**Background**
Genetics and diagnostics labs close PCR plates with a film or foil welded to the well rims. Doing this by hand is slow and gives uneven seals. We need a benchtop automated PCR plate heat sealer: the user loads a plate and a precut seal, sets temperature and time, and starts the cycle with one touch.

**Goals**
- Seal 96- and 384-well plates of the SBS footprint (127.76 x 85.48 mm), from 14.35 to 40 mm high, with seals of 125 x 85 mm.
- Set the sealing face from 100 to 170 °C. Warm up from 20 to 170 °C within 3 minutes.
- Press with 100 to 200 N, the same at every plate height.
- Open or close for loading within 3 s.
- Let lab staff clean the hot face themselves, once it is cold.

**Constraints**
- Closed size at most 220 wide, 310 deep and 255 mm high. Mass at most 10 kg.
- Mains of 100 to 120 V and 200 to 240 V through an IEC 60320 C14 inlet, at most 1000 W.
- When open for loading, a 12 mm test finger must not reach the hot face or live parts, and the machine must stand on a 10° slope.
- Powered loading motion pushes a caught hand with at most 50 N.
- Outer surfaces stay under 60 °C. If the heat control fails, the sealing face stays under 260 °C.
- Indoor use at 15 to 40 °C, up to 50 plates a day, heated all day, wiped with 70% ethanol.
- 800 machines a year.
- The maker is an instrument builder with an assembly room and a small workshop. Its regional suppliers cover casting, machining, printing, rubber and plastics, sheet metal, forming, springs, circuit boards, plating and painting.

**Design reasoning**

**What the plate asks of the press**

The rims of 96 wells cover about 106 x 70 mm, so a hot face of 112 x 76 mm reaches past them by 3 mm all round. Plate heights differ by 25.65 mm, yet the force must stay between 100 and 200 N. I size the frame for 200 N. PCR wells are thin, so the plate needs support from below.

**Getting the plate in, and hands out**

A hinged lid with the hot face in it is the simple choice. With its hinge 60 mm behind the plate, it sits 103 mm from the plate's middle. Over 25.65 mm of plate height the face would tilt by about 14°, and the open lid would turn the hot face toward the user. I choose a drawer under a press that moves straight down.

The drawer travels 150 mm. The plate needs 145 mm to clear the housing's nose, and the frame that holds its seal down needs 149.5. Two 200 mm ball rails move with the tray, while their 45.4 mm carriages stand still: 200 - 45.4 = 154.6 mm, so the carriages stay fully on the rails at both ends.

A stainless baffle rides behind the plate. With the drawer out it fills the mouth and leaves 7 mm above and beside it; under the tray the gap is 10 mm. That stops a 12 mm finger.

A 24 V gear motor turns a 22-tooth pinion of module 1 under an acetal rack. One turn is 69 mm, so at 60 rpm the stroke takes 2.2 s. Its 0.2 N m gives 0.2 / 0.011 = 18 N. The driver's current limit has to hold it near that, since a stalled motor gives more.

About 25 N of leaning on the open drawer would lift the rear feet and go on to tip the machine. Two hollow legs on the drawer front therefore hang just in front of the bezel and end 2 mm above the bench. When someone leans on the drawer, the machine tips by less than 1° and the legs take the load. It needs 150 mm of clear bench in front of it.

**A force loop that fits 220 mm**

One column behind the tray would stand at least 134 mm from the press axis and carry 200 x 0.134 = 27 N m. Two columns beside the tray carry only 100 N of pull each. They stand 162 mm apart, 1 mm clear of the 144 mm tray, and the housing comes out 197 mm wide.

A 12 mm aluminium bridge joins them. At its motor hole 25.8 mm of width is left, and the stress is (200 x 162 / 4) / 619 = 13 MPa. The base is 4 mm steel. A folded bulkhead ties the bridge to the base and carries the electronics.

The crosshead warms more than the base. Over 162 mm, 60 K adds 0.22 mm, so the left bush is pressed in and the right one floats 0.4 mm each way.

**The same force on every plate**

A cam has a fixed stroke, so springs would have to absorb the difference in height. The four springs used here add up to 15.5 N/mm, and 25.65 mm would change the force by almost 400 N. I use a stepper with a Tr8 x 2 screw that drives down until the springs have yielded 5 mm, when a vane trips an optical switch.

Preload is 3 mm, so the springs give 8 x 15.5 = 124 N. The weight of the head brings this to about 130 N, and 3 mm of spring travel is left. The springs also let the head tilt to match the plate. The screw's lead angle is about 5°, so friction holds it during the dwell.

The stroke is 42 mm; the lowest plate needs 40.6.

**Carrying plate and seal**

The tray has an SBS nest of 128.4 x 86.2 mm for plates that stand on their own. PCR plates sit on a loose aluminium block: one face has 96 holes and carries the plate's deck, the other is a floor for the tips of 384 wells. A loose stainless frame holds the seal flat. Its window is 117 x 80 mm, which leaves the platen 2 mm front and back. It slides on four guide posts, so it works at every plate height.

**Heat on two mains voltages**

Platen and heaters hold about 330 J/K, so 150 K takes 49 kJ. A single 735 W heater for 230 V gives a quarter of that on 115 V, and would need 270 s. I use two 120 V, 400 W cartridges, in series for the high range and in parallel for the low one: 735 W at 230 or 115 V, and 67 s. At 100 V it is 556 W and about 90 s, before losses.

The platen hangs on four PEEK spacers 8 mm long. Each passes 0.2 W, and the stainless screw inside it about 2 W. A stainless hood and a 40 mm fan are meant to deal with the rest. A hand-reset cut-out on the platen opens at 230 °C.

**Making 800 a year**

- **Bezel, cover and drawer front**: the bezel curves both ways, which folded sheet can't follow, and the other two run on from it. They are moulded in flame-rated PC-ABS with walls of 2 to 3 mm, draft, and rounded inside corners.
- **Sides, rear panel, bulkhead, brackets, stops, baffle, hood, vane and frame** are laser cut and, except for the flat rear panel and front stop, bent, with one inside radius per thickness and holes clear of the bends. Thin sheet takes clinch nuts.
- **Tray, block, bridge, crosshead, pedestals and platen** are milled aluminium, with round inside corners. Aluminium here and 1 mm side panels keep the mass down; the base alone is 1.4 kg.
- **Columns** are turned, hardened and ground. Spacers, guide posts and the brass pinion are turned, and the pinion is hobbed.
- **Base and pressure plate** are laser cut, then drilled and tapped.
- **Rack, feet and light pipe** are moulded. The press springs are coiled, and the display's gasket is die cut.
- **Bought:** rails, motors, screw and nut, bushes, switches, heaters, sensor, cut-out, display, supply, relay, fan and inlet.

**Order of assembly**

Drawer motor, switches and pedestals go on the base. The tray is built up with rails, rack, baffle, front stop and tail stop, then bolted down through the pedestals. The columns follow. The head is built on the bench with its crosshead and lowered onto the columns, then the bridge with its stepper. Next come the loaded bulkhead, the sides and feet, the bezel with its display, and the drawer front, which is set in slots so that it meets the bezel 0.8 mm after the shut switch trips. With the drawer out, the front stop under the tray is then slid up to the drawer front's bracket and tightened. Rear panel and cover close the housing.

**Check against the brief**

- Plates 14.35 to 40 mm: met, 40.6 of 42 mm stroke used for the lowest, and the highest passes 8 mm under the raised face with its frame on. Seals of 125 x 85 mm: met if the user lays them centred; the frame then laps them by 4 and 2.5 mm.
- Even seal on all wells: to be tested.
- Force: 130 N worked out, to be tested. The stepper's margin at the current its driver is set to is to be tested too.
- 100 to 170 °C: control to be tested. Warm-up: met, about 90 s at 100 V before losses, which would have to average 280 W to use up the 3 minutes.
- Setting temperature and time, and starting with one touch: the touch display is in the model. The control software is separate from it, and has to be written and tested before release.
- Open or close in 3 s: 2.2 s at rated speed, to be tested with starting and stopping.
- Push on a hand: 18 N at rated torque; the current limit is to be tested.
- Finger access: met with the drawer open, 10 mm gaps. Missed during the two seconds of travel, when the mouth is not covered.
- 10° slope: to be tested. I put the centre of mass 55 mm behind the front feet's edge, and the slope uses about 16. About 25 N of leaning on the open drawer lifts the rear feet by 2 to 3 mm, until the drawer's legs stand on the bench. How much load the legs and their joints take is to be tested.
- Surfaces under 60 °C, and 260 °C after a control failure: to be tested.
- Size: met, 197 x 279 x 230 mm. Mass: met, under 9 kg.
- Mains: met, 800 W of heat at 240 V and about 30 W for the supply.
- Cleaning: to be tested. The plug is pulled, the drawer front taken off by two screws, and the tray pushed in by hand, which has to turn the gear motor backwards. The screws sit in slots, so the drawer front is pushed back against the front stop, which stays on the tray and keeps the setting.
- Ethanol, 15 to 40 °C, and 50 plates a day: to be tested.
- 800 a year: not shown yet. The processes are chosen for it, but the assembly hours and the suppliers' capacity have to be worked out before release.

One more point stays open, and I have to ask the buyer about it: if the power fails during a seal, the plate stays clamped until it returns. The controller must then raise the press before it does anything else, so that the cover stays on over the hot head. Whether a plate that has cooled under the face lets go is to be tested. If the press still doesn't rise, someone must pull the plug, let the head cool, take off the cover and wind the screw up with a screwdriver.

**What I have to do next**

The model that follows doesn't have this yet, and it holds up the release.

- Mouth during travel: guard it so that a 12 mm finger can't reach the hot face while the drawer moves, whatever the plate's height. Above the sealing frame the mouth is open by 12 mm with the highest plate and by 38 mm with the lowest. I have to work out a guard that follows this height, lets the guide posts pass 4 mm below the mouth's top, and doesn't shift the seal.

design.py (build123d, millimetres) builds the pieces and their assembly, and ends with product, the parts list, where each made piece names the folder of its shop programs. Its other words: bodies: what moves as one, the first standing still; joins: how the copies of a body hold; joints: a tree, each at 0 in the pose drawn; after: joints that move first; holds_by: the pair that keeps a setting, or hand, or load; loose: taken away before the rest moves; stops: copies that meet at the end of a range; couples: gears, screws, belts and cables; followers: pushed along until they touch; springs: their two ends; cables: drawn only; order: each copy with the way it comes from, and how far; show: about six seconds of the product at work; prop: only held or worked on; yearly: how many are made in a year; spec: the ratings, loads, sizes and flows of such a product. Part 1 of 3:

FILE: design.py
import functools
import math

from build123d import *


# Housing
HALF, FLOOR, TOP, FRONT, REAR = 98.5, 8, 229.5, -135, 125
WALL, DRAFT = 2.5, 1
COVE_R, SHUT_OFF = WALL / 2, 3  # radius inside the walls' corners, and draft inside the cover's skirt
LEDGE = 0.8  # level walls behind the front, as a share of the wall, so that the face doesn't sink over them
BOW, CROWN = 800, 880  # radii of the front in plan and of the top
NOSE, SLOPE, SCOOP, LIP_Z, LIP_R = (-150.5, 171), 42.5, 32, 167, 6.5
CORNER_R, EDGE_R, NOSE_R, BROW_R = 6, 2.5, 2, 10
SEAM_Y, SEAM_R, COVER_Y, COVER_Z, LAP = -107, 35, -72, 211, 2.5
DOOR_Y, DOOR_Z, DOOR_GAP = -121, (26, 117), 0.6
DOOR_LEG_X, DOOR_LEG_W, DOOR_LEG_Z, DOOR_LEG_Y = 76, 20, (2, 50), (-139.3, -133.3)  # legs that meet the bench when the open drawer is leaned on
MOUTH_W, MOUTH_Z = 156, (34, 107)
WINDOW_W, WINDOW_H, WINDOW_UP, RECESS, LAND = 98, 58, 44, 3.5, 2
LIGHT_X, LIGHT_Z, LIGHT_W, LIGHT_H, LIGHT_Y = 81, 219.5, 16, 2.4, -85
BOSS_D, INSERT_D, INSERT_L = 8, 4, 5
BEZEL_SCREWS = [(s * 88, z) for s in (-1, 1) for z in (36, 107)]  # behind the drawer front
DOOR_SCREWS = [(s * 50, z) for s in (-1, 1) for z in (64, 98)]
COVER_SCREWS = [(s * 55, 215.5) for s in (-1, 1)]
TONGUE_W, TONGUE_L, COVER_RIBS = 120, 6, (-50, 25, 100)
SIDE_X, THIN, SHEET = 96.5, 1, 1.5
RETURN_W, PANEL_Y, PANEL_W, PANEL_TOP = 10, 120, 170.6, 222.5
PANEL_SCREWS = [(s * 80.5, z) for s in (-1, 1) for z in (42, 176)]
POST_L, POST_W, POST_RELIEF, POST_Z = 180, 22, (4, 116), (PANEL_SCREWS[0][1] + PANEL_SCREWS[1][1]) / 2
VENTS, VENT_PITCH, VENT_W, VENT_H, VENT_AT = 16, 6.6, 3.3, 31, (23.5, 190.5)
FAN_AT, FAN_S, FAN_T, FAN_PITCH, GRILLE = (-50, 187), 40, 10, 32, ((15.5, 19), (9.5, 13))
INLET_AT, INLET_W, INLET_H, INLET_CUT = (59, 83), 32, 62, (28.5, 58)  # IEC 60320 C14
FOOT_W, FOOT_L, FOOT_RAKE, FOOT_PEG, FOOT_X, FOOT_Y = 20, 32, 6, 11, 85.5, (-86, 98)

# Display, behind the window
DISPLAY, DISPLAY_HOLES, GASKET_T, GASKET_SET = (105.5, 67.2, 10), (90, 34), 3, 2
GASKET, GASKET_WINDOW = (WINDOW_W + 7, WINDOW_H + 7), (WINDOW_W + 0.4, WINDOW_H + 0.4)
EAR_X, EAR_W, EAR_UP = 62, 12, (-28, 26)

# Drawer
BASE_T, BASE_W, BASE_Y = 4, 189, (-106, REAR)
DECK = FLOOR + THIN + BASE_T
SIDE_SCREWS = [(s * FOOT_X, y) for s in (-1, 1) for y in (-20, 50)]
STROKE, PRESS_Y = 150, -48
TRAY_W, TRAY_L, TRAY_T, TRAY_Z, TRAY_Y = 144, 200, 12, 44, -14
TRAY_REAR = TRAY_Y + TRAY_L / 2
NEST, NEST_DEEP, NEST_R, NEST_LEAD, GRIP = (128.4, 86.2), 3, 3, 0.8, (64, 98)  # SBS nest
BLOCK, BLOCK_R, BLOCK_PLAY, WELL_D, WELL_DEEP = (110, 74, 28), 4, 1, 6.2, 21  # goes inside an SBS skirt, and clears the tips of 0.2 ml wells
BLOCK_SINK, BLOCK_EDGE, BLOCK_LEAD, LEAD_ANGLE = 8, 0.5, 2, 30
WELLS, WELL_PITCH, RIM_W, RIM_R, RIM_DEEP = (12, 8), 9, 1.5, 2.6, 3  # 96 wells on one face, a floor for 384 on the other
TRAY_POCKET, TRAY_POCKET_AT = (70, 38, 9), (0, 54)  # stays inside the mouth, so that no finger passes under the open tray
FRAME, FRAME_WINDOW, LEG_W, LEG_H, FRAME_PLAY = (142, 94), (117, 80), 30, 11, 0.5
GUIDES, GUIDE_D, GUIDE_H, GUIDE_TIP, PIN_D, PIN_L, PIN_FIT = (136, 66), 6, 47, 4, 4, 8, 0.03
BAFFLE_W, BAFFLE_Y, BAFFLE_TOP = 142, DOOR_Y + STROKE, 100
BAFFLE_SCREWS = [(s * 46, BAFFLE_Y - 10) for s in (-1, 1)]
RAIL_X, RAIL_PITCH, RAIL_HOLES, RAIL_H, CARRIAGE_Y, CARRIAGE_HOLES = 60.5, 25, 8, 13, -88, 20
PEDESTAL = (27, 48, TRAY_Z - RAIL_H - DECK)
MODULE, TEETH, GEAR_W, HUB_D, HUB_L, SHAFT_D, BACKLASH, MESH_PLAY = 1, 22, 6, 11, 5, 4, 0.2, 0.2
RACK_X, RACK_W, RACK_BACK, RACK_FLANGE, RACK_TEETH = 31, 8, 3, 9, 56
RACK_SCREWS = [(RACK_X + (RACK_W + RACK_FLANGE) / 2, y) for y in (-95, 5, 70)]
DRIVE_X, DRIVE_Y, DRIVE_Z, DRIVE_HOLES = 18.5, -80, TRAY_Z - RACK_BACK - MODULE * (1.25 + TEETH / 2) - MESH_PLAY, 17
DRIVE_SCREWS = [(39, DRIVE_Y + s * 8) for s in (-1, 1)]
DOOR_PLATE_Y, DOOR_PLATE_T, DOOR_FOOT_SCREWS = -119, 2.5, [(s * 18, -101) for s in (-1, 1)]
FRONT_STOP, FRONT_STOP_Y = (40, 10), DOOR_FOOT_SCREWS[0][1] + 6  # starts where the drawer front's bracket ends
FRONT_STOP_SCREWS = [(s * 14, FRONT_STOP_Y + FRONT_STOP[1] / 2) for s in (-1, 1)]
TAIL_X, TAIL_Z, TAIL_SCREWS = (-20, 70), 25, [(x, TRAY_Z + TRAY_T / 2) for x in (-5, 48)]
SWITCH_HOLES, FLAG_Y, FLAG_L = 19, TRAY_REAR + 8, 7.5
EARLY, SHUT_EARLY = 1.5, 0.8  # each switch trips so far before its hard stop; the shut stop alone is set to its switch
SWITCH_Y = [FLAG_Y + FLAG_L / 2 - SHUT_EARLY, FLAG_Y - FLAG_L / 2 + EARLY - STROKE]
EARTH_AT, TRAY_LEAD_AT, TRAY_EARTH, PANEL_EARTH = (58, 104), (34, -10), (10, TRAY_Z + TRAY_T / 2), (26, 76)  # earth points; the rear panel's stud lies flush
CLIP_REACH, CLIP_WALL, CABLE_BORE, LEAD_BORE = 10, 1.3, 6, 3
BASE_CLIPS = [(-52, 10), (TRAY_LEAD_AT[0] + CLIP_REACH, 15)]  # screws of the clips for the drive's leads and the tray's earth lead
SHELF_W, SHELF_Z, SHELF_CLIP = 23, TAIL_Z - 2, (TRAY_EARTH[0] + CLIP_REACH, TRAY_REAR + 10)

# Press, about its own axis
PRESS_STROKE, FLOAT, TRIP, LEAD, LEAD_L = 42, 8, 5, 2, 60  # the force switch trips at TRIP of the springs' travel FLOAT
COLUMN_X, COLUMN_D, COLUMN_PLAY, COLUMN_FOOT_D, COLUMN_THREAD, BUSH_D, BUSH_L = 81, 12, 0.03, 16, 12, 16, 30
SPIGOT_D, SPIGOT_L, PILOT_L, TOMMY_D, TOMMY_Z = 10, 3.5, 4, 4, 60
FLOATING_BORE, FLOATING_OD, FLOATING_L, FLOATING_FLANGE, FLOATING_T, FLOATING_CH = 12, 18, 20, 24, 3, 0.4
BUSH_FLOAT, BUSH_PLAY = 0.4, 0.2  # the right bush, which is sold oversize, shifts along x as the crosshead warms
BUSH_SEAT, REBATE, REBATE_R = (FLOATING_OD + 2 * BUSH_FLOAT, FLOATING_OD + BUSH_PLAY), (40, FLOATING_FLANGE + 0.5, FLOATING_T + BUSH_PLAY), 7.5
REBATE_AT, KEEPERS = (COLUMN_X - FLOATING_FLANGE / 2 - 1 + REBATE[0] / 2, 0), [(COLUMN_X, s * 15) for s in (-1, 1)]
PLATEN, PLATEN_Z, HEATER_D, HEATER_L, HEATER_X, PROBE_D, PROBE_L, PROBE_X = (112, 76, 16), 103, 10, 70, 28, 4, 40, -42
PROBE_DEEP, GRUB_Y, CUT_OUT_AT, CUT_OUT_HOLES, PLATEN_EARTH = PLATEN[1] / 2, 10, (HEATER_X, 29.5), 24, (-13, 31)
SPACER_D, SPACER_L, SPACERS = 9, 8, (100, 60)
HOOD_Z = PLATEN_Z + PLATEN[2] + SPACER_L
HOOD, HOOD_SKIRT, NOTCH_W, LUG_X, LUG_Y, LUG_W, LUG_UP = (116, 84), 22, 22, 49, 43.5, 16, 13
PRESSURE_T, PRESSURE_Z, SEAT_T = 5, HOOD_Z + THIN, 1
PRESSURE_TOP = PRESSURE_Z + PRESSURE_T
CROSSHEAD, CROSSHEAD_Z = (186, 48, 18), PRESSURE_TOP + FLOAT
CROSSHEAD_TOP = CROSSHEAD_Z + CROSSHEAD[2]
SPRINGS, SPRING_D, SPRING_WIRE, SPRING_L, SPRING_FREE, SPRING_COILS = (80, 30), 9.5, 1.1, 20, 23, 6.5
SHOULDER_D, SHOULDER_BORE, SHOULDER_L, NUT_BORE, NUT_HOLES = 6, 6.5, FLOAT + CROSSHEAD[2] - SEAT_T, 10.4, 16
POCKET_D, POCKET_DEEP, SCALLOP_D, SCALLOP_AT = 11, SEAT_T + SPRING_L - FLOAT, 26, (CUT_OUT_AT[0], 33)
BRIDGE, BRIDGE_Z, STEPPER_HOLES, STEPPER_PILOT = (180, 48, 12), CROSSHEAD_Z + BUSH_L, 31, 22  # NEMA 17
BRIDGE_TOP = BRIDGE_Z + BRIDGE[2]
VANE_X, VANE_SCREWS = -12, [(x, 34) for x in (-20, -28)]

# Bulkhead and electronics
BULKHEAD_Y, BULKHEAD_W, BRACE_W, TUNNEL, ROOF_Y, ROOF_Z = BAFFLE_Y + 7, 186, 126, (150, 64), 80, 60
BULKHEAD_FEET, BULKHEAD_TOPS = [(s * 84, BULKHEAD_Y - 12) for s in (-1, 1)], [(s * 52, PRESS_Y + 16) for s in (-1, 1)]
SUPPLY_AT, SUPPLY_HOLES, RELAY_AT, RELAY_HOLES = (-48, 92), 55, (48, 92), 47.6
SUPPLY_DEEP, SUPPLY_WASHER_T = 2, 0.8  # a screw that enters the supply deeper can touch live parts; washers keep its screws short
GROMMET_D, GROMMET_AT, SIGNAL_GROMMET_AT = 20, (68, 142), (-40, 16)  # mains on the right, signals on the left
BULKHEAD_CLIP = (GROMMET_AT[0] - CLIP_REACH, 166)
BOARD, BOARD_AT, BOARD_HOLES, STANDOFF_L = (124, 54, 1.6), (-22, 148), (116, 46), 8
PLUGS = {"probe": (-48, 21), "force": (-38, 21), "home": (-27, 21), "lamp": (-17, 21), "display": (-5, 21), "fan": (8, 21), "stepper": (40, 21),
         "relay": (-48, -21), "shut": (-38, -21), "open": (-27, -21), "supply": (2, -21), "drawer": (26, -21)}

PITCH = {3: 0.5, 4: 0.7, 5: 0.8, 6: 1}
CLEAR = {3: 3.4, 4: 4.5, 5: 5.5, 6: 6.6}
CLINCH_HOLE = {3: 4.2, 4: 5.4}
WASHER_T, TERMINAL_T, NUT_T = 0.5, 0.8, 3.2
HEADS = {"ISO4762": {3: (5.5, 3), 4: (7, 4)}, "ISO7045": {3: (5.6, 2.4), 4: (8, 3.1)}, "ISO7380": {3: (5.7, 1.65), 4: (7.6, 2.2), 6: (10.5, 3.3)}, "TAPPING": {3.9: (7.4, 3.1)}}
LOW = (Align.CENTER, Align.CENTER, Align.MIN)
HIGH = (Align.CENTER, Align.CENTER, Align.MAX)
LEAN = math.tan(math.radians(DRAFT))
SIN, COS = math.sin(math.radians(SLOPE)), math.cos(math.radians(SLOPE))
WINDOW = Plane((0, *NOSE), x_dir=(1, 0, 0), z_dir=(0, -SIN, COS)).location * Pos(0, WINDOW_UP, -RECESS)
DISPLAY_AT = WINDOW * Pos(0, 0, -LAND - GASKET_SET)
EAR_BENDS = [(DISPLAY_AT * Pos(0, up, -DISPLAY[2] - SHEET / 2)).position for up in EAR_UP]
EAR_SCREWS = [(s * EAR_X, p.Y - SHEET / 2, p.Z + rise) for s in (-1, 1) for p, rise in zip(EAR_BENDS, (-8, 8))]


def across(y):
    """The upright plane at y: a sketch on it is in x and z, and its normal points to the front."""
    return Plane.XZ.offset(-y)


def bowed(section, inset):
    """A side view of the front, swept along the bow and cut to the housing's width."""
    pivot = Axis((0, FRONT + BOW, 0), (0, 0, 1))
    with BuildPart() as body:
        with BuildSketch(Plane(Pos(pivot.position) * Rot(Z=-15) * Pos(-pivot.position) * Plane.YZ.location)):
            add(section)
            if inset:
                offset(amount=-inset, kind=Kind.INTERSECTION)
        revolve(axis=pivot, revolution_arc=30)
        with BuildSketch(Plane.XY.offset(-30)):
            with Locations((0, COVER_Y + 10)):
                Trapezoid(2 * (HALF - inset + 10 * LEAN), 120, 90 - DRAFT, rotation=180, align=(Align.CENTER, Align.MIN))
        extrude(amount=300, mode=Mode.INTERSECT)
    return body.part


def flank_edges(body):
    return [e for f in body.faces().filter_by(GeomType.PLANE) if abs(f.normal_at().X) > 0.9 for e in f.edges() if e.center().Y < COVER_Y + 9]


@functools.cache
def skin(inset=0):
    """The solid front of the housing, inset from its outer face: scooped below the nose, sloped and crowned above it."""
    reach = FRONT - NOSE[0]
    foot = LIP_Z - math.sqrt(SCOOP**2 - (SCOOP - reach) ** 2)
    with BuildSketch() as chin:
        with BuildLine():
            RadiusArc((FRONT, foot), (NOSE[0], LIP_Z), -SCOOP)
            Polyline((NOSE[0], LIP_Z), (NOSE[0], 250), (0, 250), (0, -20), (FRONT, -20), (FRONT, foot))
        make_face()
        fillet(vertices().sort_by_distance((NOSE[0], LIP_Z, 0))[0], LIP_R)
    with BuildSketch() as brow:
        low, high = ((NOSE[0] + k * COS, NOSE[1] + k * SIN) for k in (-20, 120))
        Polygon(low, (low[0], -30), (0, -30), (0, high[1]), high, align=None)
    with BuildPart() as lower:
        add(bowed(chin.sketch, inset))
        fillet([e for e in flank_edges(lower) if FLOOR < e.center().Z < TOP], CORNER_R - inset)
    with BuildPart() as body:
        add(bowed(brow.sketch, inset))
        with Locations(Location((0, COVER_Y, TOP), (90 + DRAFT, 0, 0)) * Pos(0, -CROWN)):
            Cylinder(CROWN - inset, 300, mode=Mode.INTERSECT)
        fillet(body.edges().sort_by_distance((0, NOSE[0] + (TOP - NOSE[1]) * COS / SIN, TOP))[0], BROW_R - inset)
        if inset < EDGE_R:
            fillet([e for e in flank_edges(body) if e.center().Z > NOSE[1]], EDGE_R - inset)
        add(lower.part, mode=Mode.INTERSECT)
        split(bisect_by=Plane((0, SEAM_Y, FLOOR + LEDGE * inset), z_dir=(0, LEAN, 1)))
        if not inset:
            fillet(body.edges().sort_by_distance((0, *NOSE))[0], NOSE_R)
    return body.part


def grid(pitches, at=(0, 0)):
    return [(at[0] + i * pitches[0] / 2, at[1] + j * pitches[1] / 2) for i in (-1, 1) for j in (-1, 1)]


def pair(pitch, at=(0, 0)):
    return [(at[0] + i * pitch / 2, at[1]) for i in (-1, 1)]


def tapped(size, depth):
    """A blind metric thread at each current location, drilled two pitches deeper."""
    CounterBoreHole((size - PITCH[size]) / 2, size / 2, depth, depth + 2 * PITCH[size])


def folded(plane, points, thickness, length):
    """Sheet along a centre line, bent to an inside radius of one thickness."""
    with BuildPart() as sheet:
        with BuildSketch(plane):
            with BuildLine():
                FilletPolyline(*points, radius=1.5 * thickness)
            trace(line_width=thickness)
        extrude(amount=length, dir=plane.z_dir)
    return sheet.part


def bosses(places, inside):
    """Screw bosses that run from (x, y, z) forward to the wall, bored for M3 inserts."""
    with BuildPart() as posts:
        for x, y, z in places:
            with Locations(across(y) * Pos(x, z)):
                Cone(BOSS_D / 2 - 0.3, BOSS_D / 2 + 0.2, 50, align=LOW)
                Cylinder(INSERT_D / 2, INSERT_L, align=LOW, mode=Mode.SUBTRACT)
                with Locations((0, 0, INSERT_L)):
                    Cone(INSERT_D / 2, INSERT_D / 2 - 0.5, 45, align=LOW, mode=Mode.SUBTRACT)
        add(inside, mode=Mode.INTERSECT)
    return posts.part


def behind_seam(lap=0, top=300):
    """All that lies behind the bezel's rear edge, or so much further forward."""
    knee = COVER_Z - (COVER_Y - SEAM_Y) * SIN / COS
    with BuildSketch() as side_view:
        Polygon((SEAM_Y - lap, -40), (200, -40), (200, 300), (COVER_Y - lap, 300), (COVER_Y - lap, COVER_Z), (SEAM_Y - lap, knee), align=None)
        fillet(vertices().sort_by_distance((SEAM_Y, knee, 0))[0], SEAM_R)
        split(bisect_by=Plane((0, top, 0), z_dir=(0, -1, 0)))
    return side_view.sketch


def door_bay(grow=0, draft=0.6, radius=0):
    """The notch that the drawer front shuts into, opening toward the front."""
    y, low, high, flare = DOOR_Y + grow, DOOR_Z[0] - grow, DOOR_Z[1] + grow, 50 * LEAN * draft
    with BuildPart() as bay:
        with BuildSketch(Plane.YZ):
            Polygon((y, low), (y, high), (y - 50, high + flare), (y - 50, low - flare), align=None)
            if radius:
                fillet(vertices().group_by(Axis.X)[-1], radius)
        extrude(amount=120, both=True)
    return bay.part


def screen_recess(grow=0):
    """The funnel round the screen: flat slopes above and below, cheeks that roll in at the sides."""
    w, h, sunk = WINDOW_W / 2 + grow, WINDOW_H / 2 + grow, grow * LAND / WALL
    with BuildPart() as funnel:
        with BuildSketch(Plane.YZ):
            Polygon((-h, -sunk), (h, -sunk), (h + 8, 8 - sunk), (-h - 16, 8 - sunk), align=None)
        extrude(amount=80, both=True)
        with BuildSketch(Plane.XZ):
            with BuildLine():
                ThreePointArc((w, -sunk), (w + 5, 1.4 - sunk), (w + 13, 2.2 - sunk))
                Polyline((w + 13, 2.2 - sunk), (w + 13, 12), (0, 12), (0, -sunk), (w, -sunk))
            make_face()
            mirror(about=Plane.YZ)
        extrude(amount=60, both=True, mode=Mode.INTERSECT)
    return WINDOW * funnel.part


@functools.cache
def bezel_form(inset=0):
    with BuildPart() as form:
        add(skin(inset))
        add([Pos(0, (1 - LEDGE) * inset, 0) * door_bay(LEDGE * inset, radius=DOOR_GAP + inset), screen_recess(inset)], mode=Mode.SUBTRACT)
    return form.part


def coved(form):
    """The hollow of a shell that is open at the back, rounded wherever its walls meet in a corner."""
    with BuildPart() as hollow:
        add(form)
        back, normals = hollow.faces().sort_by(Axis.Y)[-1], {}
        for face in hollow.faces() - [back]:
            for edge in face.edges():
                normals.setdefault(edge, []).append(face.normal_at(edge @ 0.5))
        fillet([edge for edge, n in normals.items() if n[0].get_angle(n[-1]) > 50], COVE_R)
    return hollow.part


def make_bezel():
    with BuildPart() as bezel:
        add(bezel_form())
        add(coved(bezel_form(WALL)), mode=Mode.SUBTRACT)
        with BuildSketch(Plane.YZ):
            add(behind_seam())
        extrude(amount=120, both=True, mode=Mode.SUBTRACT)
        with BuildSketch(Plane.YZ):  # rebate that laps over the side panels
            add(behind_seam(LAP, COVER_Z))
        extrude(amount=SIDE_X + 0.15, both=True, mode=Mode.SUBTRACT)
        with Locations(WINDOW):
            Box(WINDOW_W, WINDOW_H, 2 * LAND + 1, mode=Mode.SUBTRACT)
        with BuildSketch(across(DOOR_Y + 5)):  # mouth for the tray
            with Locations((0, sum(MOUTH_Z) / 2)):
                RectangleRounded(MOUTH_W, MOUTH_Z[1] - MOUTH_Z[0], 3)
        extrude(amount=8, mode=Mode.SUBTRACT)
        with BuildSketch(across(LIGHT_Y)):
            with Locations((LIGHT_X, LIGHT_Z)):
                RectangleRounded(LIGHT_W + 0.2, LIGHT_H + 0.2, 0.7)
        extrude(amount=20, mode=Mode.SUBTRACT)
        add(bosses(EAR_SCREWS, skin(WALL - 0.3)))
        with Locations([across(SEAM_Y - LAP) * Pos(p) for p in BEZEL_SCREWS]):  # sleeves that stand on the side panels' flanges
            Cone(BOSS_D / 2 - 0.1, BOSS_D / 2, SEAM_Y - LAP - DOOR_Y - 1, align=LOW)
            Cone(CLEAR[4] / 2 + 0.1, CLEAR[4] / 2, SEAM_Y - LAP - DOOR_Y, align=LOW, mode=Mode.SUBTRACT)
    return bezel.part


@functools.cache
def door_form(inset=0):
    with BuildPart() as form:
        add(skin(inset))
        add(Pos(0, DOOR_GAP + 2 * inset, 0) * door_bay(-DOOR_GAP - LEDGE * inset, -0.6), mode=Mode.INTERSECT)
    return form.part


def leg_blocks(y, front, width, spans, radius):
    """Drafted blocks for the drawer front's two legs, from y forward, rounded except at the back."""
    with BuildPart() as blocks:
        with BuildSketch(across(y)):
            for low, high in spans:
                with Locations(pair(2 * DOOR_LEG_X, (0, (low + high) / 2))):
                    Rectangle(width, high - low)
        extrude(amount=y - front, taper=DRAFT)
        fillet([e for e in blocks.edges() if e.center().Y < y - 0.1], radius)
    return blocks.part


def make_drawer_front():
    front, back = DOOR_LEG_Y
    with BuildPart() as legs:
        add(leg_blocks(DOOR_Y - 6, front, DOOR_LEG_W, [DOOR_LEG_Z], EDGE_R))
        with Locations((0, back, DOOR_Z[0] + 1.2)):  # room for the bezel behind them
            Box(2 * HALF, 20, 60, align=(Align.CENTER, Align.MIN, Align.MAX), mode=Mode.SUBTRACT)
    with BuildPart() as door:
        add(door_form())
        add(legs.part)
        add(coved(door_form(WALL)), mode=Mode.SUBTRACT)
        hollows = [(DOOR_LEG_Z[0] + WALL, DOOR_Z[0] + 0.3), (DOOR_Z[0] + 3.2, DOOR_LEG_Z[1] - WALL)]  # below and above the drawer front's lower wall
        add(leg_blocks(DOOR_Y - 5, front + WALL, DOOR_LEG_W - 2 * WALL, hollows, COVE_R), mode=Mode.SUBTRACT)
        add(bosses([(x, DOOR_PLATE_Y, z) for x, z in DOOR_SCREWS], skin(WALL - 0.3)))
    return door.part


def cover_form(inset=0, front=COVER_Y + 0.2, draft=DRAFT):
    """The crowned top down to its skirt's edge, inset from its outer face."""
    with BuildPart() as form:
        with BuildSketch(Plane.XY.offset(COVER_Z)):
            with Locations((0, REAR + 0.5 - inset)):
                Rectangle(2 * (HALF - inset), 260, align=(Align.CENTER, Align.MAX))
        extrude(amount=25, taper=draft)
        with Locations(across(0) * Pos(0, TOP - CROWN)):
            Cylinder(CROWN - inset, 400, mode=Mode.INTERSECT)
        if inset <= WALL:
            fillet([e for e in form.edges() if e.center().Z > COVER_Z + 1 and e.center().Y > -100], EDGE_R + 0.5 - inset)
        split(bisect_by=Plane((0, front, COVER_Z), z_dir=(0, 1, -LEAN / 2)))
    return form.part


def cover_moulding():
    with BuildPart() as tongue:  # tucks under the bezel
        add(cover_form(WALL - 0.2))
        add(cover_form(WALL + 0.3, -100))
        add(cover_form(WALL + 1.9, -100), mode=Mode.SUBTRACT)
        with Locations((0, COVER_Y + 2.5, TOP)):
            Box(TONGUE_W, TONGUE_L + 2.5, 30, align=(Align.CENTER, Align.MAX, Align.CENTER), mode=Mode.INTERSECT)
    with BuildPart() as ribs:  # stand on the side panels and back the screws
        with BuildSketch(Plane.XY.offset(COVER_Z - 0.5)):
            with Locations([(s * (SIDE_X - 4.5), y) for s in (-1, 1) for y in COVER_RIBS]):
                Rectangle(7, 1.2)
        extrude(amount=20, taper=-0.5)
        with BuildSketch(Plane.XY.offset(COVER_Z)):
            with Locations([(s * (SIDE_X - 1.2), y) for s in (-1, 1) for y in COVER_RIBS]):
                Rectangle(2, 1.2)
            with Locations([p for x, z in COVER_SCREWS for p in pair(7, (x, PANEL_Y + SHEET + 0.1))]):
                Rectangle(1.2, 2, align=(Align.CENTER, Align.MIN))
        extrude(amount=20, taper=-0.5)
        with Locations(across(0) * Pos(0, TOP - CROWN)):
            Cylinder(CROWN - 1, 400, mode=Mode.INTERSECT)
    with BuildPart() as cover:
        add(cover_form())
        add(cover_form(WALL, -100, SHUT_OFF), mode=Mode.SUBTRACT)
        add([tongue.part, ribs.part])
    return cover.part


def make_top_cover():
    with BuildPart() as cover:
        add(cover_moulding())
        with Locations([across(REAR) * Pos(p) for p in COVER_SCREWS]):
            Hole(CLEAR[4] / 2, 2 * WALL)
    return cover.part


def make_light_pipe():
    with BuildPart() as pipe:
        with BuildSketch(across(LIGHT_Y)):
            with Locations((LIGHT_X, LIGHT_Z)):
                RectangleRounded(LIGHT_W + 0.1, LIGHT_H + 0.1, 0.65)
        extrude(amount=16, taper=0.5)
        add(skin(), mode=Mode.INTERSECT)
        with Locations(across(LIGHT_Y) * Pos(LIGHT_X - 3, LIGHT_Z)):  # socket for the lamp
            Cone(2.65, 2.75, 6.5, align=HIGH)
            with Locations((0, 0, -1.2)):
                Cylinder(1.55, 6, align=HIGH, mode=Mode.SUBTRACT)
    return pipe.part


def foot_pockets(grow=0):
    with BuildPart() as pockets:
        with BuildSketch(Plane.XY.offset(FLOOR + grow)):
            with Locations((0, -11.5)):
                RectangleRounded(14 + grow, 8 + grow, 1.5)
            with Locations(pair(11, (0, FOOT_PEG - 1))):
                RectangleRounded(3.5 + grow, 7 + grow, 1.2)
        extrude(amount=-4.5 - 2 * grow, taper=2)
    return pockets.part


def make_foot():
    with BuildPart() as foot:
        with BuildSketch():
            RectangleRounded(FOOT_W, FOOT_L, 1.5)
        with BuildSketch(Plane.XY.offset(FLOOR)):
            with Locations((0, -FOOT_RAKE / 2 + 0.5)):
                RectangleRounded(FOOT_W + 1.5, FOOT_L + FOOT_RAKE + 1, 1.5)
        loft()
        with Locations((0, 0, FLOOR)):  # peg, screw seat and bore
            with Locations((0, FOOT_PEG)):
                Cylinder(2, 3, align=LOW)
            Hole(CLEAR[4] / 2)
        Cone(4.8, 4.6, FLOOR - 3, align=LOW, mode=Mode.SUBTRACT)
        add(foot_pockets(), mode=Mode.SUBTRACT)
    return foot.part


def foot_holes(side):
    return [(side * FOOT_X, y) for y in FOOT_Y], [(side * FOOT_X, y - math.copysign(FOOT_PEG, y)) for y in FOOT_Y]


def make_right_side():
    x, front, low, high = SIDE_X - THIN / 2, SEAM_Y - LAP + THIN / 2, FLOOR + THIN / 2, COVER_Z - THIN
    back, bend = REAR - THIN / 2, 1.5 * THIN
    screws, pegs = foot_holes(1)
    with BuildPart() as side:
        with BuildSketch(Plane.YZ.offset(SIDE_X - THIN)):
            add(behind_seam(LAP - 0.3))
            with Locations((front + bend, low + bend)):
                Rectangle(back - front - 2 * bend, high - low - 2 * bend, align=Align.MIN, mode=Mode.INTERSECT)
        extrude(amount=THIN)
        add(folded(across(back - bend), [(x, low + 5), (x, low), (FOOT_X - 11, low)], THIN, back - bend - BASE_Y[0]))  # flanges
        add(folded(across(back - 7), [(x, high - 5), (x, high), (x - 10, high)], THIN, back - 7 - COVER_Y))
        add(folded(Plane.XY.offset(DECK + 0.5), [(x, front + 5), (x, front), (x - 15.5, front)], THIN, 147))
        lip = SIDE_X - RETURN_W + THIN / 2  # the return's cut edge is turned in toward the post, away from the hand
        add(folded(Plane.XY.offset(DECK + 0.3), [(x, back - 5), (x, back), (lip, back), (lip, PANEL_Y + 0.3)], THIN, high - bend - DECK - 0.3))
        with BuildSketch(Plane.XY.offset(FLOOR)):
            with Locations(screws + pegs + SIDE_SCREWS[2:]):
                Circle(CLEAR[4] / 2)
            with Locations((COLUMN_X - 10, PRESS_Y)):
                SlotCenterToCenter(20, 19)
            with Locations((BULKHEAD_FEET[1][0] - 10, BULKHEAD_FEET[1][1])):
                SlotCenterToCenter(20, 6)
        extrude(amount=THIN, mode=Mode.SUBTRACT)
        with Locations([across(front) * Pos(p) for p in BEZEL_SCREWS[2:]]):
            Hole(CLINCH_HOLE[4] / 2, THIN)
    return side.part


def make_left_side():
    with BuildPart() as side:
        mirror(make_right_side(), Plane.YZ)
    return side.part


def make_rear_post():
    """An angle spot-welded inside each side panel, which carries the rear panel."""
    x, y = SIDE_X - THIN - SHEET / 2, PANEL_Y - SHEET / 2
    with BuildPart() as post:
        add(folded(Plane.XY.offset(-POST_L / 2), [(x, y - 14), (x, y), (x - POST_W, y)], SHEET, POST_L))
        with BuildSketch(across(y)):  # relief for the mains inlet
            with Locations((x - POST_W, 0)):
                RectangleRounded(*POST_RELIEF, 1.5)
        extrude(amount=SHEET, both=True, mode=Mode.SUBTRACT)
        with Locations([across(y) * Pos(px, z - POST_Z) for px, z in PANEL_SCREWS[2:]]):
            Hole(CLINCH_HOLE[4] / 2, SHEET)
    return post.part


FAN_SCREWS = grid((FAN_PITCH, FAN_PITCH), FAN_AT)


def make_rear_panel():
    with BuildSketch() as grille:
        for inner, outer in GRILLE:
            Circle(outer)
            Circle(inner, mode=Mode.SUBTRACT)
        for turn in (0, 90):
            Rectangle(FAN_S, 2.5, rotation=turn, mode=Mode.SUBTRACT)
    with BuildPart() as panel:
        with BuildSketch(across(PANEL_Y + SHEET)):
            with Locations((0, DECK + 0.5)):
                RectangleRounded(PANEL_W, PANEL_TOP - DECK - 0.5, 1.5, align=(Align.CENTER, Align.MIN))
            with Locations(VENT_AT), GridLocations(VENT_PITCH, 1, VENTS, 1):
                SlotOverall(VENT_H, VENT_W, rotation=90, mode=Mode.SUBTRACT)
            with Locations(FAN_AT):
                add(grille.sketch, mode=Mode.SUBTRACT)
            with Locations(INLET_AT):
                RectangleRounded(*INLET_CUT, 1.5, mode=Mode.SUBTRACT)
            for d, places in {CLEAR[4]: PANEL_SCREWS, CLINCH_HOLE[4]: COVER_SCREWS, 4.1: FAN_SCREWS, 4: [PANEL_EARTH]}.items():
                with Locations(places):
                    Circle(d / 2, mode=Mode.SUBTRACT)
        extrude(amount=SHEET)
    return panel.part


def make_gasket():
    with BuildPart() as gasket:
        with BuildSketch():
            RectangleRounded(*GASKET, 2)
            RectangleRounded(*GASKET_WINDOW, 0.8, mode=Mode.SUBTRACT)
        extrude(amount=GASKET_T)
    return gasket.part


def make_display_bracket():
    low, high = ((p.Y, p.Z) for p in EAR_BENDS)
    pan = DISPLAY_AT * Pos(0, 0, -DISPLAY[2] - SHEET)
    with BuildPart() as bracket:
        for s in (-1, 1):
            add(folded(Plane.YZ.offset(s * EAR_X - EAR_W / 2), [(low[0], low[1] - 13), low, high, (high[0], high[1] + 13)], SHEET, EAR_W))
        with BuildSketch(pan):
            Rectangle(2 * EAR_X, DISPLAY_HOLES[1] + 10)
            RectangleRounded(70, 24, 3, mode=Mode.SUBTRACT)
            with Locations(grid(DISPLAY_HOLES)):
                Circle(CLEAR[3] / 2, mode=Mode.SUBTRACT)
        extrude(amount=SHEET)
        with Locations([across(y) * Pos(x, z) for x, y, z in EAR_SCREWS]):
            Hole(CLEAR[3] / 2, 2 * SHEET)
    return bracket.part


BASE_THREADS = {3: DRIVE_SCREWS + [p for y in SWITCH_Y for p in pair(SWITCH_HOLES, (TAIL_X[0], y))],
                4: SIDE_SCREWS + BULKHEAD_FEET + foot_holes(-1)[0] + foot_holes(1)[0] + [EARTH_AT, TRAY_LEAD_AT] + BASE_CLIPS}
COLUMNS = pair(2 * COLUMN_X, (0, PRESS_Y))
CARRIAGE_SCREWS = [p for s in (-1, 1) for p in grid((CARRIAGE_HOLES, CARRIAGE_HOLES), (s * RAIL_X, CARRIAGE_Y))]
RAIL_SCREWS = [(s * RAIL_X, TRAY_Y + (k - (RAIL_HOLES - 1) / 2) * RAIL_PITCH) for k in range(RAIL_HOLES) for s in (-1, 1)]


def make_base():
    with BuildPart() as base:
        with BuildSketch():
            with Locations((0, sum(BASE_Y) / 2)):
                RectangleRounded(BASE_W, BASE_Y[1] - BASE_Y[0], 1.5)
            with Locations([(x, y - 5) for x, y in DOOR_FOOT_SCREWS]):  # reach to the drawer front's screws
                SlotCenterToCenter(10, 9, rotation=90, mode=Mode.SUBTRACT)
            holes = {CLEAR[3]: CARRIAGE_SCREWS, CLEAR[4]: foot_holes(-1)[1] + foot_holes(1)[1], SPIGOT_D: COLUMNS, **BASE_THREADS}
            for d, places in holes.items():
                with Locations(places):
                    Circle(d / 2, mode=Mode.SUBTRACT)
        extrude(amount=BASE_T)
    return base.part


def make_pedestal():
    with BuildPart() as pedestal:
        Box(*PEDESTAL, align=LOW)
        with Locations(grid((CARRIAGE_HOLES, CARRIAGE_HOLES))):
            Hole(CLEAR[3] / 2)
    return pedestal.part


NEST_CORNERS = grid((NEST[0] - 2.5, NEST[1] - 2.5), (0, PRESS_Y))
RECESS_SIZE, GUIDE_HOLES = [s + BLOCK_PLAY for s in BLOCK[:2]], grid(GUIDES, (0, PRESS_Y))


def make_tray():
    with BuildPart() as tray:
        with BuildSketch():
            with Locations((0, TRAY_Y)):
                RectangleRounded(TRAY_W, TRAY_L, 2)
            with Locations(GUIDE_HOLES):
                Circle(PIN_D / 2, mode=Mode.SUBTRACT)
        extrude(amount=TRAY_T)
        with BuildSketch():  # lightened from below, so that spills stay on top
            with Locations(TRAY_POCKET_AT):
                RectangleRounded(*TRAY_POCKET[:2], 10)
        extrude(amount=TRAY_POCKET[2], mode=Mode.SUBTRACT)
        top = Plane.XY.offset(TRAY_T)
        with BuildSketch(top):  # SBS nest for flat-bottomed and deep plates, which stand in it without the block; corners relieved, long sides open
            with Locations((0, PRESS_Y)):
                Rectangle(*NEST)
                RectangleRounded(*GRIP, 4)
            with Locations(NEST_CORNERS):
                Circle(NEST_R)
        extrude(amount=-NEST_DEEP, mode=Mode.SUBTRACT)
        with BuildSketch(top):  # lead-in
            with Locations((0, PRESS_Y)):
                RectangleRounded(NEST[0] + 2 * NEST_LEAD, NEST[1] + 2 * NEST_LEAD, 2 + NEST_LEAD)
        extrude(amount=-NEST_LEAD, taper=45, mode=Mode.SUBTRACT)
        with BuildSketch(top):  # recess for the support block
            with Locations((0, PRESS_Y)):
                RectangleRounded(*RECESS_SIZE, BLOCK_R)
        extrude(amount=-BLOCK_SINK, mode=Mode.SUBTRACT)
        with BuildSketch(top.offset(-NEST_DEEP)):  # its steep lead-in
            with Locations((0, PRESS_Y)):
                RectangleRounded(*(s + 2 * BLOCK_LEAD for s in RECESS_SIZE), BLOCK_R + BLOCK_LEAD)
        extrude(amount=-BLOCK_LEAD / math.tan(math.radians(LEAD_ANGLE)), taper=LEAD_ANGLE, mode=Mode.SUBTRACT)
        with Locations([(*p, TRAY_T) for p in BAFFLE_SCREWS]):
            tapped(4, 8)
        with Locations([Location((x, y, 0), (180, 0, 0)) for x, y in RAIL_SCREWS + RACK_SCREWS + FRONT_STOP_SCREWS]):
            tapped(3, 6)
        with Locations([Location((x, y, 0), (180, 0, 0)) for x, y in DOOR_FOOT_SCREWS]):
            tapped(4, 8)
        with Locations([Location((x, TRAY_REAR, z - TRAY_Z), (-90, 0, 0)) for x, z in TAIL_SCREWS + [TRAY_EARTH]]):
            tapped(4, 8)
    return tray.part


def make_support_block():
    with BuildPart() as block:
        with BuildSketch():
            RectangleRounded(*BLOCK[:2], BLOCK_R)
        extrude(amount=BLOCK[2])
        chamfer(block.edges().filter_by(Plane.XY), BLOCK_EDGE)
        with BuildSketch():  # the tips of all 384 wells stand on this floor, and the rim locates them
            RectangleRounded(BLOCK[0] - 2 * RIM_W, BLOCK[1] - 2 * RIM_W, RIM_R)
        extrude(amount=RIM_DEEP, mode=Mode.SUBTRACT)
        with Locations((0, 0, BLOCK[2])), GridLocations(WELL_PITCH, WELL_PITCH, *WELLS):  # 96 wells at pitch 9 hang free; the lands bear the deck
            CounterSinkHole(WELL_D / 2, WELL_D / 2 + 0.5, WELL_DEEP, 90)
    return block.part


def make_sealing_frame():
    x = GUIDES[0] / 2
    with BuildPart() as frame:
        with BuildSketch():
            RectangleRounded(*FRAME, 4)
            with Locations(pair(FRAME[0])):
                RectangleRounded(12, LEG_W + 6, 1, mode=Mode.SUBTRACT)
            with Locations(grid((GUIDES[0] + GUIDE_D, GUIDES[1]))):  # notches that slide down the guide posts
                SlotCenterToCenter(GUIDE_D, GUIDE_D + FRAME_PLAY, mode=Mode.SUBTRACT)
        extrude(amount=SHEET)
        add(folded(across(LEG_W / 2), [(-x, SHEET - LEG_H), (-x, SHEET / 2), (x, SHEET / 2), (x, SHEET - LEG_H)], SHEET, LEG_W))  # finger grips
        with BuildSketch():
            RectangleRounded(*FRAME_WINDOW, BLOCK_R)
        extrude(amount=SHEET, mode=Mode.SUBTRACT)
    return frame.part


TIP_R = GUIDE_D / 2 - GUIDE_TIP * math.tan(math.radians(LEAD_ANGLE))


def make_guide_post():
    """Locates the sealing frame on plates of every height."""
    with BuildPart() as post:
        Cylinder((PIN_D + PIN_FIT) / 2, PIN_L, align=HIGH)
        chamfer(post.edges().sort_by(Axis.Z)[0], 0.4)
        Cylinder(GUIDE_D / 2, GUIDE_H - GUIDE_TIP, align=LOW)
        with Locations((0, 0, GUIDE_H)):
            Cone(GUIDE_D / 2, TIP_R, GUIDE_TIP, align=HIGH)
    return post.part


def make_baffle():
    """Rides on the tray behind the nest, and shuts the mouth while the drawer is out."""
    y, z = BAFFLE_Y + SHEET / 2, TRAY_Z + TRAY_T + SHEET / 2
    with BuildPart() as baffle:
        add(folded(Plane.YZ.offset(-BAFFLE_W / 2), [(BAFFLE_SCREWS[0][1] - 6, z), (y, z), (y, BAFFLE_TOP)], SHEET, BAFFLE_W))
        fillet(baffle.edges().filter_by(Axis.Y).group_by(Axis.Z)[-1], 3)
        with Locations([(*p, z) for p in BAFFLE_SCREWS]):
            Hole(CLEAR[4] / 2, SHEET)
    return baffle.part


def make_rack():
    pitch, root, flank = math.pi * MODULE, -RACK_BACK, math.tan(math.radians(20))
    half = (pitch / 2 - BACKLASH) / 2
    first, last = RACK_SCREWS[0][1] - 4.5, DRIVE_Y + (RACK_TEETH - 4) * pitch
    with BuildPart() as rack:
        with BuildSketch(Plane.YZ.offset(RACK_X - RACK_W / 2)):
            with Locations([(DRIVE_Y + (k - 4.5) * pitch, root) for k in range(RACK_TEETH)]):
                Trapezoid(2 * (half + 1.25 * MODULE * flank), 2.25 * MODULE, 70, rotation=180, align=(Align.CENTER, Align.MIN))
        extrude(amount=RACK_W)
        with BuildSketch():
            with Locations((RACK_X - RACK_W / 2, first)):
                Rectangle(RACK_W + RACK_FLANGE, last - first, align=Align.MIN)
            with Locations(RACK_SCREWS[1]):
                Circle(CLEAR[3] / 2, mode=Mode.SUBTRACT)
            with Locations(RACK_SCREWS[::2]):  # the ends are free to shrink and grow
                SlotCenterToCenter(1, CLEAR[3], rotation=90, mode=Mode.SUBTRACT)
        extrude(amount=root)
    return rack.part


def make_pinion():
    r = MODULE * TEETH / 2
    base, tip, root = r * math.cos(math.radians(20)), r + MODULE, r - 1.25 * MODULE
    involute = lambda radius: math.tan(math.acos(base / radius)) - math.acos(base / radius)
    angle = lambda radius: math.pi / 2 / TEETH + involute(r) - involute(max(radius, base))
    at = lambda radius, s: (radius * math.cos(angle(radius)), s * radius * math.sin(angle(radius)))
    with BuildSketch() as tooth:
        with BuildLine():
            for s in (-1, 1):
                Spline([at(base + (tip - base) * k / 4, s) for k in range(5)])
                Line(at(root - 0.5, s), at(base, s))
            RadiusArc(at(tip, 1), at(tip, -1), tip)
            Line(at(root - 0.5, 1), at(root - 0.5, -1))
        make_face()
    with BuildPart() as pinion:
        with BuildSketch(Plane.XY.offset(HUB_L)):
            Circle(root)
            with PolarLocations(0, TEETH):
                add(tooth.sketch)
        extrude(amount=GEAR_W)
        Cylinder(HUB_D / 2, HUB_L, align=LOW)
        Hole(SHAFT_D / 2)
        with Locations(Location((0, 0, HUB_L / 2), (0, 90, 0))):
            Cylinder(1.5, HUB_D, align=HIGH, mode=Mode.SUBTRACT)
    return pinion.part


def make_motor_bracket():
    x, z = DRIVE_X + SHEET / 2, DECK + SHEET / 2
    with BuildPart() as bracket:
        add(folded(across(DRIVE_Y + 13), [(x, DRIVE_Z + 11), (x, z), (DRIVE_SCREWS[0][0] + 5, z)], SHEET, 26))
        with Locations(Plane.YZ.offset(x) * Pos(DRIVE_Y, DRIVE_Z)):
            Hole(3.6, SHEET)
            with Locations(pair(DRIVE_HOLES)):
                Hole(CLEAR[3] / 2, SHEET)
        with Locations([(*p, z) for p in DRIVE_SCREWS]):
            Hole(CLEAR[3] / 2, SHEET)
    return bracket.part


def make_door_bracket():
    """Two screws under the open drawer take it off with the drawer front; the tray is then pushed in, and the platen lies open for cleaning."""
    y, z = DOOR_PLATE_Y + DOOR_PLATE_T / 2, TRAY_Z - DOOR_PLATE_T / 2
    with BuildPart() as bracket:
        add(folded(Plane.YZ.offset(-25), [(y, z + 12), (y, z), (DOOR_FOOT_SCREWS[0][1] + 6, z)], DOOR_PLATE_T, 50))
        with BuildSketch(across(DOOR_PLATE_Y + DOOR_PLATE_T)):
            with Locations((0, z + 7)):
                RectangleRounded(2 * DOOR_SCREWS[-1][0] + 14, DOOR_SCREWS[-1][1] - z, 4, align=(Align.CENTER, Align.MIN))
            with Locations(DOOR_SCREWS):  # the seams above and below are set here
                SlotCenterToCenter(1.6, CLEAR[3], rotation=90, mode=Mode.SUBTRACT)
        extrude(amount=DOOR_PLATE_T)
        with BuildSketch(Plane.XY.offset(z)):
            with Locations(DOOR_FOOT_SCREWS):  # the shut stop is set to its switch here
                SlotCenterToCenter(2, CLEAR[4], rotation=90)
        extrude(amount=DOOR_PLATE_T, both=True, mode=Mode.SUBTRACT)
    return bracket.part


def make_front_stop():
    """Stays under the tray when the drawer front is taken off, and keeps its setting."""
    with BuildPart() as stop:
        with BuildSketch(Plane.XY.offset(TRAY_Z - SHEET)):
            with Locations((0, FRONT_STOP_Y)):
                RectangleRounded(*FRONT_STOP, 1, align=(Align.CENTER, Align.MIN))
            with Locations(FRONT_STOP_SCREWS):  # slid up to the bracket once the drawer front is set
                SlotCenterToCenter(2, CLEAR[3], rotation=90, mode=Mode.SUBTRACT)
        extrude(amount=SHEET)
    return stop.part


def make_tail_stop():
    y = TRAY_REAR + SHEET / 2
    with BuildPart() as stop:
        add(folded(Plane.XY.offset(TAIL_Z), [(TAIL_X[1], y), (TAIL_X[0], y), (TAIL_X[0], y + 11)], SHEET, TRAY_Z + TRAY_T - TAIL_Z))
        with Locations((TAIL_X[0], FLAG_Y, TAIL_Z)):  # flag for the drawer's switches
            Box(SHEET, FLAG_L, 6.5, align=HIGH)
        z = SHELF_Z - SHEET / 2  # shelf for the earth lead's clip
        add(folded(Plane.YZ.offset(SHELF_CLIP[0] + 8 - SHELF_W), [(y, TAIL_Z + 3), (y, z), (SHELF_CLIP[1] + 7.5, z)], SHEET, SHELF_W))
        with Locations((*SHELF_CLIP, z)):
            Hole(CLINCH_HOLE[4] / 2, SHEET)
        with Locations([across(y) * Pos(p) for p in TAIL_SCREWS + [TRAY_EARTH]]):
            Hole(CLEAR[4] / 2, SHEET)
    return stop.part


SHOULDER_Z, COLUMN_L = BRIDGE_Z - BUSH_L - PRESS_STROKE, BRIDGE_Z + PILOT_L - DECK

def make_column():
    with BuildPart() as column:
        Cylinder((SPIGOT_D - COLUMN_PLAY) / 2, SPIGOT_L, align=HIGH)
        Cylinder(COLUMN_FOOT_D / 2, SHOULDER_Z - DECK, align=LOW)
        Cylinder((COLUMN_D - COLUMN_PLAY) / 2, COLUMN_L, align=LOW)
        chamfer([column.edges().group_by(Axis.Z)[k][0] for k in (0, -1)], 0.5)
        with Locations(Pos(0, 0, COLUMN_L), Location((0, 0, -SPIGOT_L), (180, 0, 0))):
            tapped(6, COLUMN_THREAD)
        with Locations(across(0) * Pos(0, TOMMY_Z)):  # a tommy bar holds it while its screws are tightened
            Hole(TOMMY_D / 2)
    return column.part


def make_bridge():
    with BuildPart() as bridge:
        Box(*BRIDGE, align=LOW)
        Hole(STEPPER_PILOT / 2 + 0.1)
        with Locations(grid((STEPPER_HOLES, STEPPER_HOLES))):
            Hole(CLEAR[3] / 2)
        with Locations([Location((x, 0, 0), (180, 0, 0)) for x, _ in COLUMNS]):  # the columns' ends are piloted here
            CounterBoreHole(CLEAR[6] / 2, COLUMN_D / 2, PILOT_L)
        with Locations([(x, y - PRESS_Y) for x, y in BULKHEAD_TOPS]):
            Hole(2)
        with Locations([Location((x, BRIDGE[1] / 2, BRIDGE[2] / 2), (-90, 0, 0)) for x, _ in pair(SWITCH_HOLES, (VANE_X, 0))]):
            tapped(3, 4.5)
    return bridge.part


def make_crosshead():
    with BuildPart() as crosshead:
        Box(*CROSSHEAD, align=LOW)
        Hole(NUT_BORE / 2)
        with Locations((0, 0, CROSSHEAD[2])), PolarLocations(NUT_HOLES / 2, 4):
            tapped(3, 8)
        with Locations((-COLUMN_X, 0)):
            Hole(BUSH_D / 2)
        with BuildSketch():  # long seat for the floating bush, and a rebate for its flange
            with Locations((COLUMN_X, 0)):
                SlotOverall(*BUSH_SEAT)
        extrude(amount=CROSSHEAD[2], mode=Mode.SUBTRACT)
        with BuildSketch():
            with Locations(REBATE_AT):
                RectangleRounded(*REBATE[:2], REBATE_R)
        extrude(amount=REBATE[2], mode=Mode.SUBTRACT)
        with Locations([Location((*p, 0), (180, 0, 0)) for p in KEEPERS]):
            tapped(3, 7)
        with Locations(SCALLOP_AT):  # keeps 4 mm of air to the cut-out's live tabs
            Hole(SCALLOP_D / 2)
        with Locations([Location((x, y, 0), (180, 0, 0)) for x, y in grid(SPRINGS)]):
            CounterBoreHole(SHOULDER_BORE / 2, POCKET_D / 2, POCKET_DEEP)
        with Locations([Location((x, CROSSHEAD[1] / 2, CROSSHEAD[2] / 2), (-90, 0, 0)) for x, _ in pair(SWITCH_HOLES, (VANE_X, 0))]):
            tapped(3, 4.5)
    return crosshead.part


CUT_OUT_SCREWS = pair(CUT_OUT_HOLES, CUT_OUT_AT)
BORES = [(-HEATER_X, HEATER_D), (PROBE_X, PROBE_D), (HEATER_X, HEATER_D)]


def make_platen():
    with BuildPart() as platen:
        with BuildSketch():
            RectangleRounded(*PLATEN[:2], BLOCK_R)
        extrude(amount=PLATEN[2])
        back = across(PLATEN[1] / 2).location * Rot(X=180)  # all leads leave at the back, out of reach
        with Locations([back * Pos(s * HEATER_X, -PLATEN[2] / 2) for s in (-1, 1)]):
            Hole(HEATER_D / 2)
        with Locations(back * Pos(PROBE_X, -PLATEN[2] / 2)):
            Hole(PROBE_D / 2 + 0.05, PROBE_DEEP)
        with Locations((0, 0, PLATEN[2])):
            with Locations(grid(SPACERS) + [PLATEN_EARTH]):
                tapped(4, 8)
            with Locations(CUT_OUT_SCREWS):
                tapped(3, 7)
            with Locations([(x, GRUB_Y) for x, _ in BORES]):
                Hole(1.5, PLATEN[2] / 2)
    return platen.part


def make_spacer():
    with BuildPart() as spacer:
        Cylinder(SPACER_D / 2, SPACER_L, align=LOW)
        Hole(CLEAR[4] / 2)
    return spacer.part


def cut_out_notch():
    with BuildSketch() as notch:
        with Locations((CUT_OUT_AT[0], CUT_OUT_AT[1] + 10)):
            RectangleRounded(NOTCH_W, 2 * 10 + NOTCH_W, 5)
    return notch.sketch


def make_hood():
    with BuildPart() as hood:
        front = (THIN - HOOD[1]) / 2
        add(folded(Plane.YZ.offset(-HOOD[0] / 2), [(front, THIN - HOOD_SKIRT), (front, THIN / 2), (LUG_Y - 3.5, THIN / 2)], THIN, HOOD[0]))
        for s in (-1, 1):  # lugs for the clips
            y = LUG_Y - THIN / 2
            add(folded(Plane.YZ.offset(s * LUG_X - LUG_W / 2), [(y - 6, THIN / 2), (y, THIN / 2), (y, LUG_UP + LUG_W / 2)], THIN, LUG_W))
            with Locations(across(y) * Pos(s * LUG_X, LUG_UP)):
                Hole(CLINCH_HOLE[4] / 2, THIN)
        with BuildSketch():
            add(cut_out_notch())
            with Locations(grid(SPACERS)):
                Circle(CLEAR[4] / 2)
            with Locations(grid(SPRINGS)):
                Circle(CLEAR[6] / 2)
            Circle(6)
        extrude(amount=THIN, mode=Mode.SUBTRACT)
    return hood.part


PRESSURE_THREADS = {3: VANE_SCREWS, 5: grid(SPRINGS)}


def make_pressure_plate():
    with BuildPart() as plate:
        with BuildSketch():
            RectangleRounded(PLATEN[0], PLATEN[1] + 4, BLOCK_R)
            add(cut_out_notch(), mode=Mode.SUBTRACT)
            for d, places in {12: [(0, 0)], CLEAR[4]: grid(SPACERS), **PRESSURE_THREADS}.items():
                with Locations(places):
                    Circle(d / 2, mode=Mode.SUBTRACT)
        extrude(amount=PRESSURE_T)
    return plate.part


def make_vane():
    y, beam = VANE_SCREWS[0][1], FLOAT + CROSSHEAD[2] / 2
    with BuildPart() as vane:
        add(folded(across(y + 5), [(VANE_SCREWS[1][0] - 4, THIN / 2), (VANE_X, THIN / 2), (VANE_X, BRIDGE_Z + BRIDGE[2] / 2 + EARLY - PRESSURE_TOP)], THIN, 10))
        with Locations([(*p, 0) for p in VANE_SCREWS]):
            Hole(CLEAR[3] / 2, 2 * THIN)
        with BuildSketch(Plane.YZ.offset(VANE_X)):  # the notch's lower edge breaks the force switch's beam
            with Locations((y + 0.5, beam - TRIP)):
                RectangleRounded(8, 8, 0.5, align=(Align.MAX, Align.MIN))
        extrude(amount=THIN, both=True, mode=Mode.SUBTRACT)
    return vane.part


def make_spring():
    with BuildPart() as spring:
        Cylinder(SPRING_D / 2, SPRING_L, align=LOW)
        Hole(SPRING_D / 2 - SPRING_WIRE)
    return spring.part


def make_bulkhead():
    y, low, high = BULKHEAD_Y + SHEET / 2, DECK + SHEET / 2, BRIDGE_TOP + SHEET / 2
    with BuildPart() as bulkhead:
        add(folded(Plane.YZ.offset(-BULKHEAD_W / 2), [(BULKHEAD_FEET[0][1] - 7, low), (y, low), (y, high - 3)], SHEET, BULKHEAD_W))
        with BuildSketch(across(y + SHEET)):  # the tray's tail runs through
            RectangleRounded(TUNNEL[0], 2 * TUNNEL[1], 1.5)
        extrude(amount=40, mode=Mode.SUBTRACT)
        add(folded(Plane.YZ.offset(-TRAY_W / 2), [(y, ROOF_Z + 10), (y, ROOF_Z), (ROOF_Y, ROOF_Z)], SHEET, TRAY_W))  # roof between the tunnel and the mains
        add(folded(Plane.YZ.offset(-BRACE_W / 2), [(y, high - 10), (y, high), (BULKHEAD_TOPS[0][1] - 7, high)], SHEET, BRACE_W))
        with BuildSketch(Plane.XY.offset(high)):  # room for the stepper and the home switch
            with Locations((0, PRESS_Y)):
                RectangleRounded(56, 88, 4)
            key_holes = pair(SPACERS[0], (0, PRESS_Y + SPACERS[1] / 2))  # the platen drops out with its heaters and probe, and the press stays aligned
            for d, places in {CLEAR[4]: BULKHEAD_TOPS, 10: key_holes, GROMMET_D: [SIGNAL_GROMMET_AT]}.items():
                with Locations(places):
                    Circle(d / 2)
        extrude(amount=SHEET, both=True, mode=Mode.SUBTRACT)
        with Locations([(*p, low) for p in BULKHEAD_FEET]):
            Hole(CLEAR[4] / 2, SHEET)
        with BuildSketch(across(y)):
            holes = {CLEAR[3]: pair(SUPPLY_HOLES, SUPPLY_AT), CLINCH_HOLE[4]: [*pair(RELAY_HOLES, RELAY_AT), BULKHEAD_CLIP], CLINCH_HOLE[3]: grid(BOARD_HOLES, BOARD_AT), GROMMET_D: [GROMMET_AT]}
            for d, places in holes.items():
                with Locations(places):
                    Circle(d / 2)
        extrude(amount=SHEET, both=True, mode=Mode.SUBTRACT)
    return bulkhead.part


def make_controller():
    with BuildPart() as board:
        with BuildSketch():
            Rectangle(*BOARD[:2])
            with Locations(grid(BOARD_HOLES)):
                Circle(1.6, mode=Mode.SUBTRACT)
        extrude(amount=BOARD[2])
    return board.part
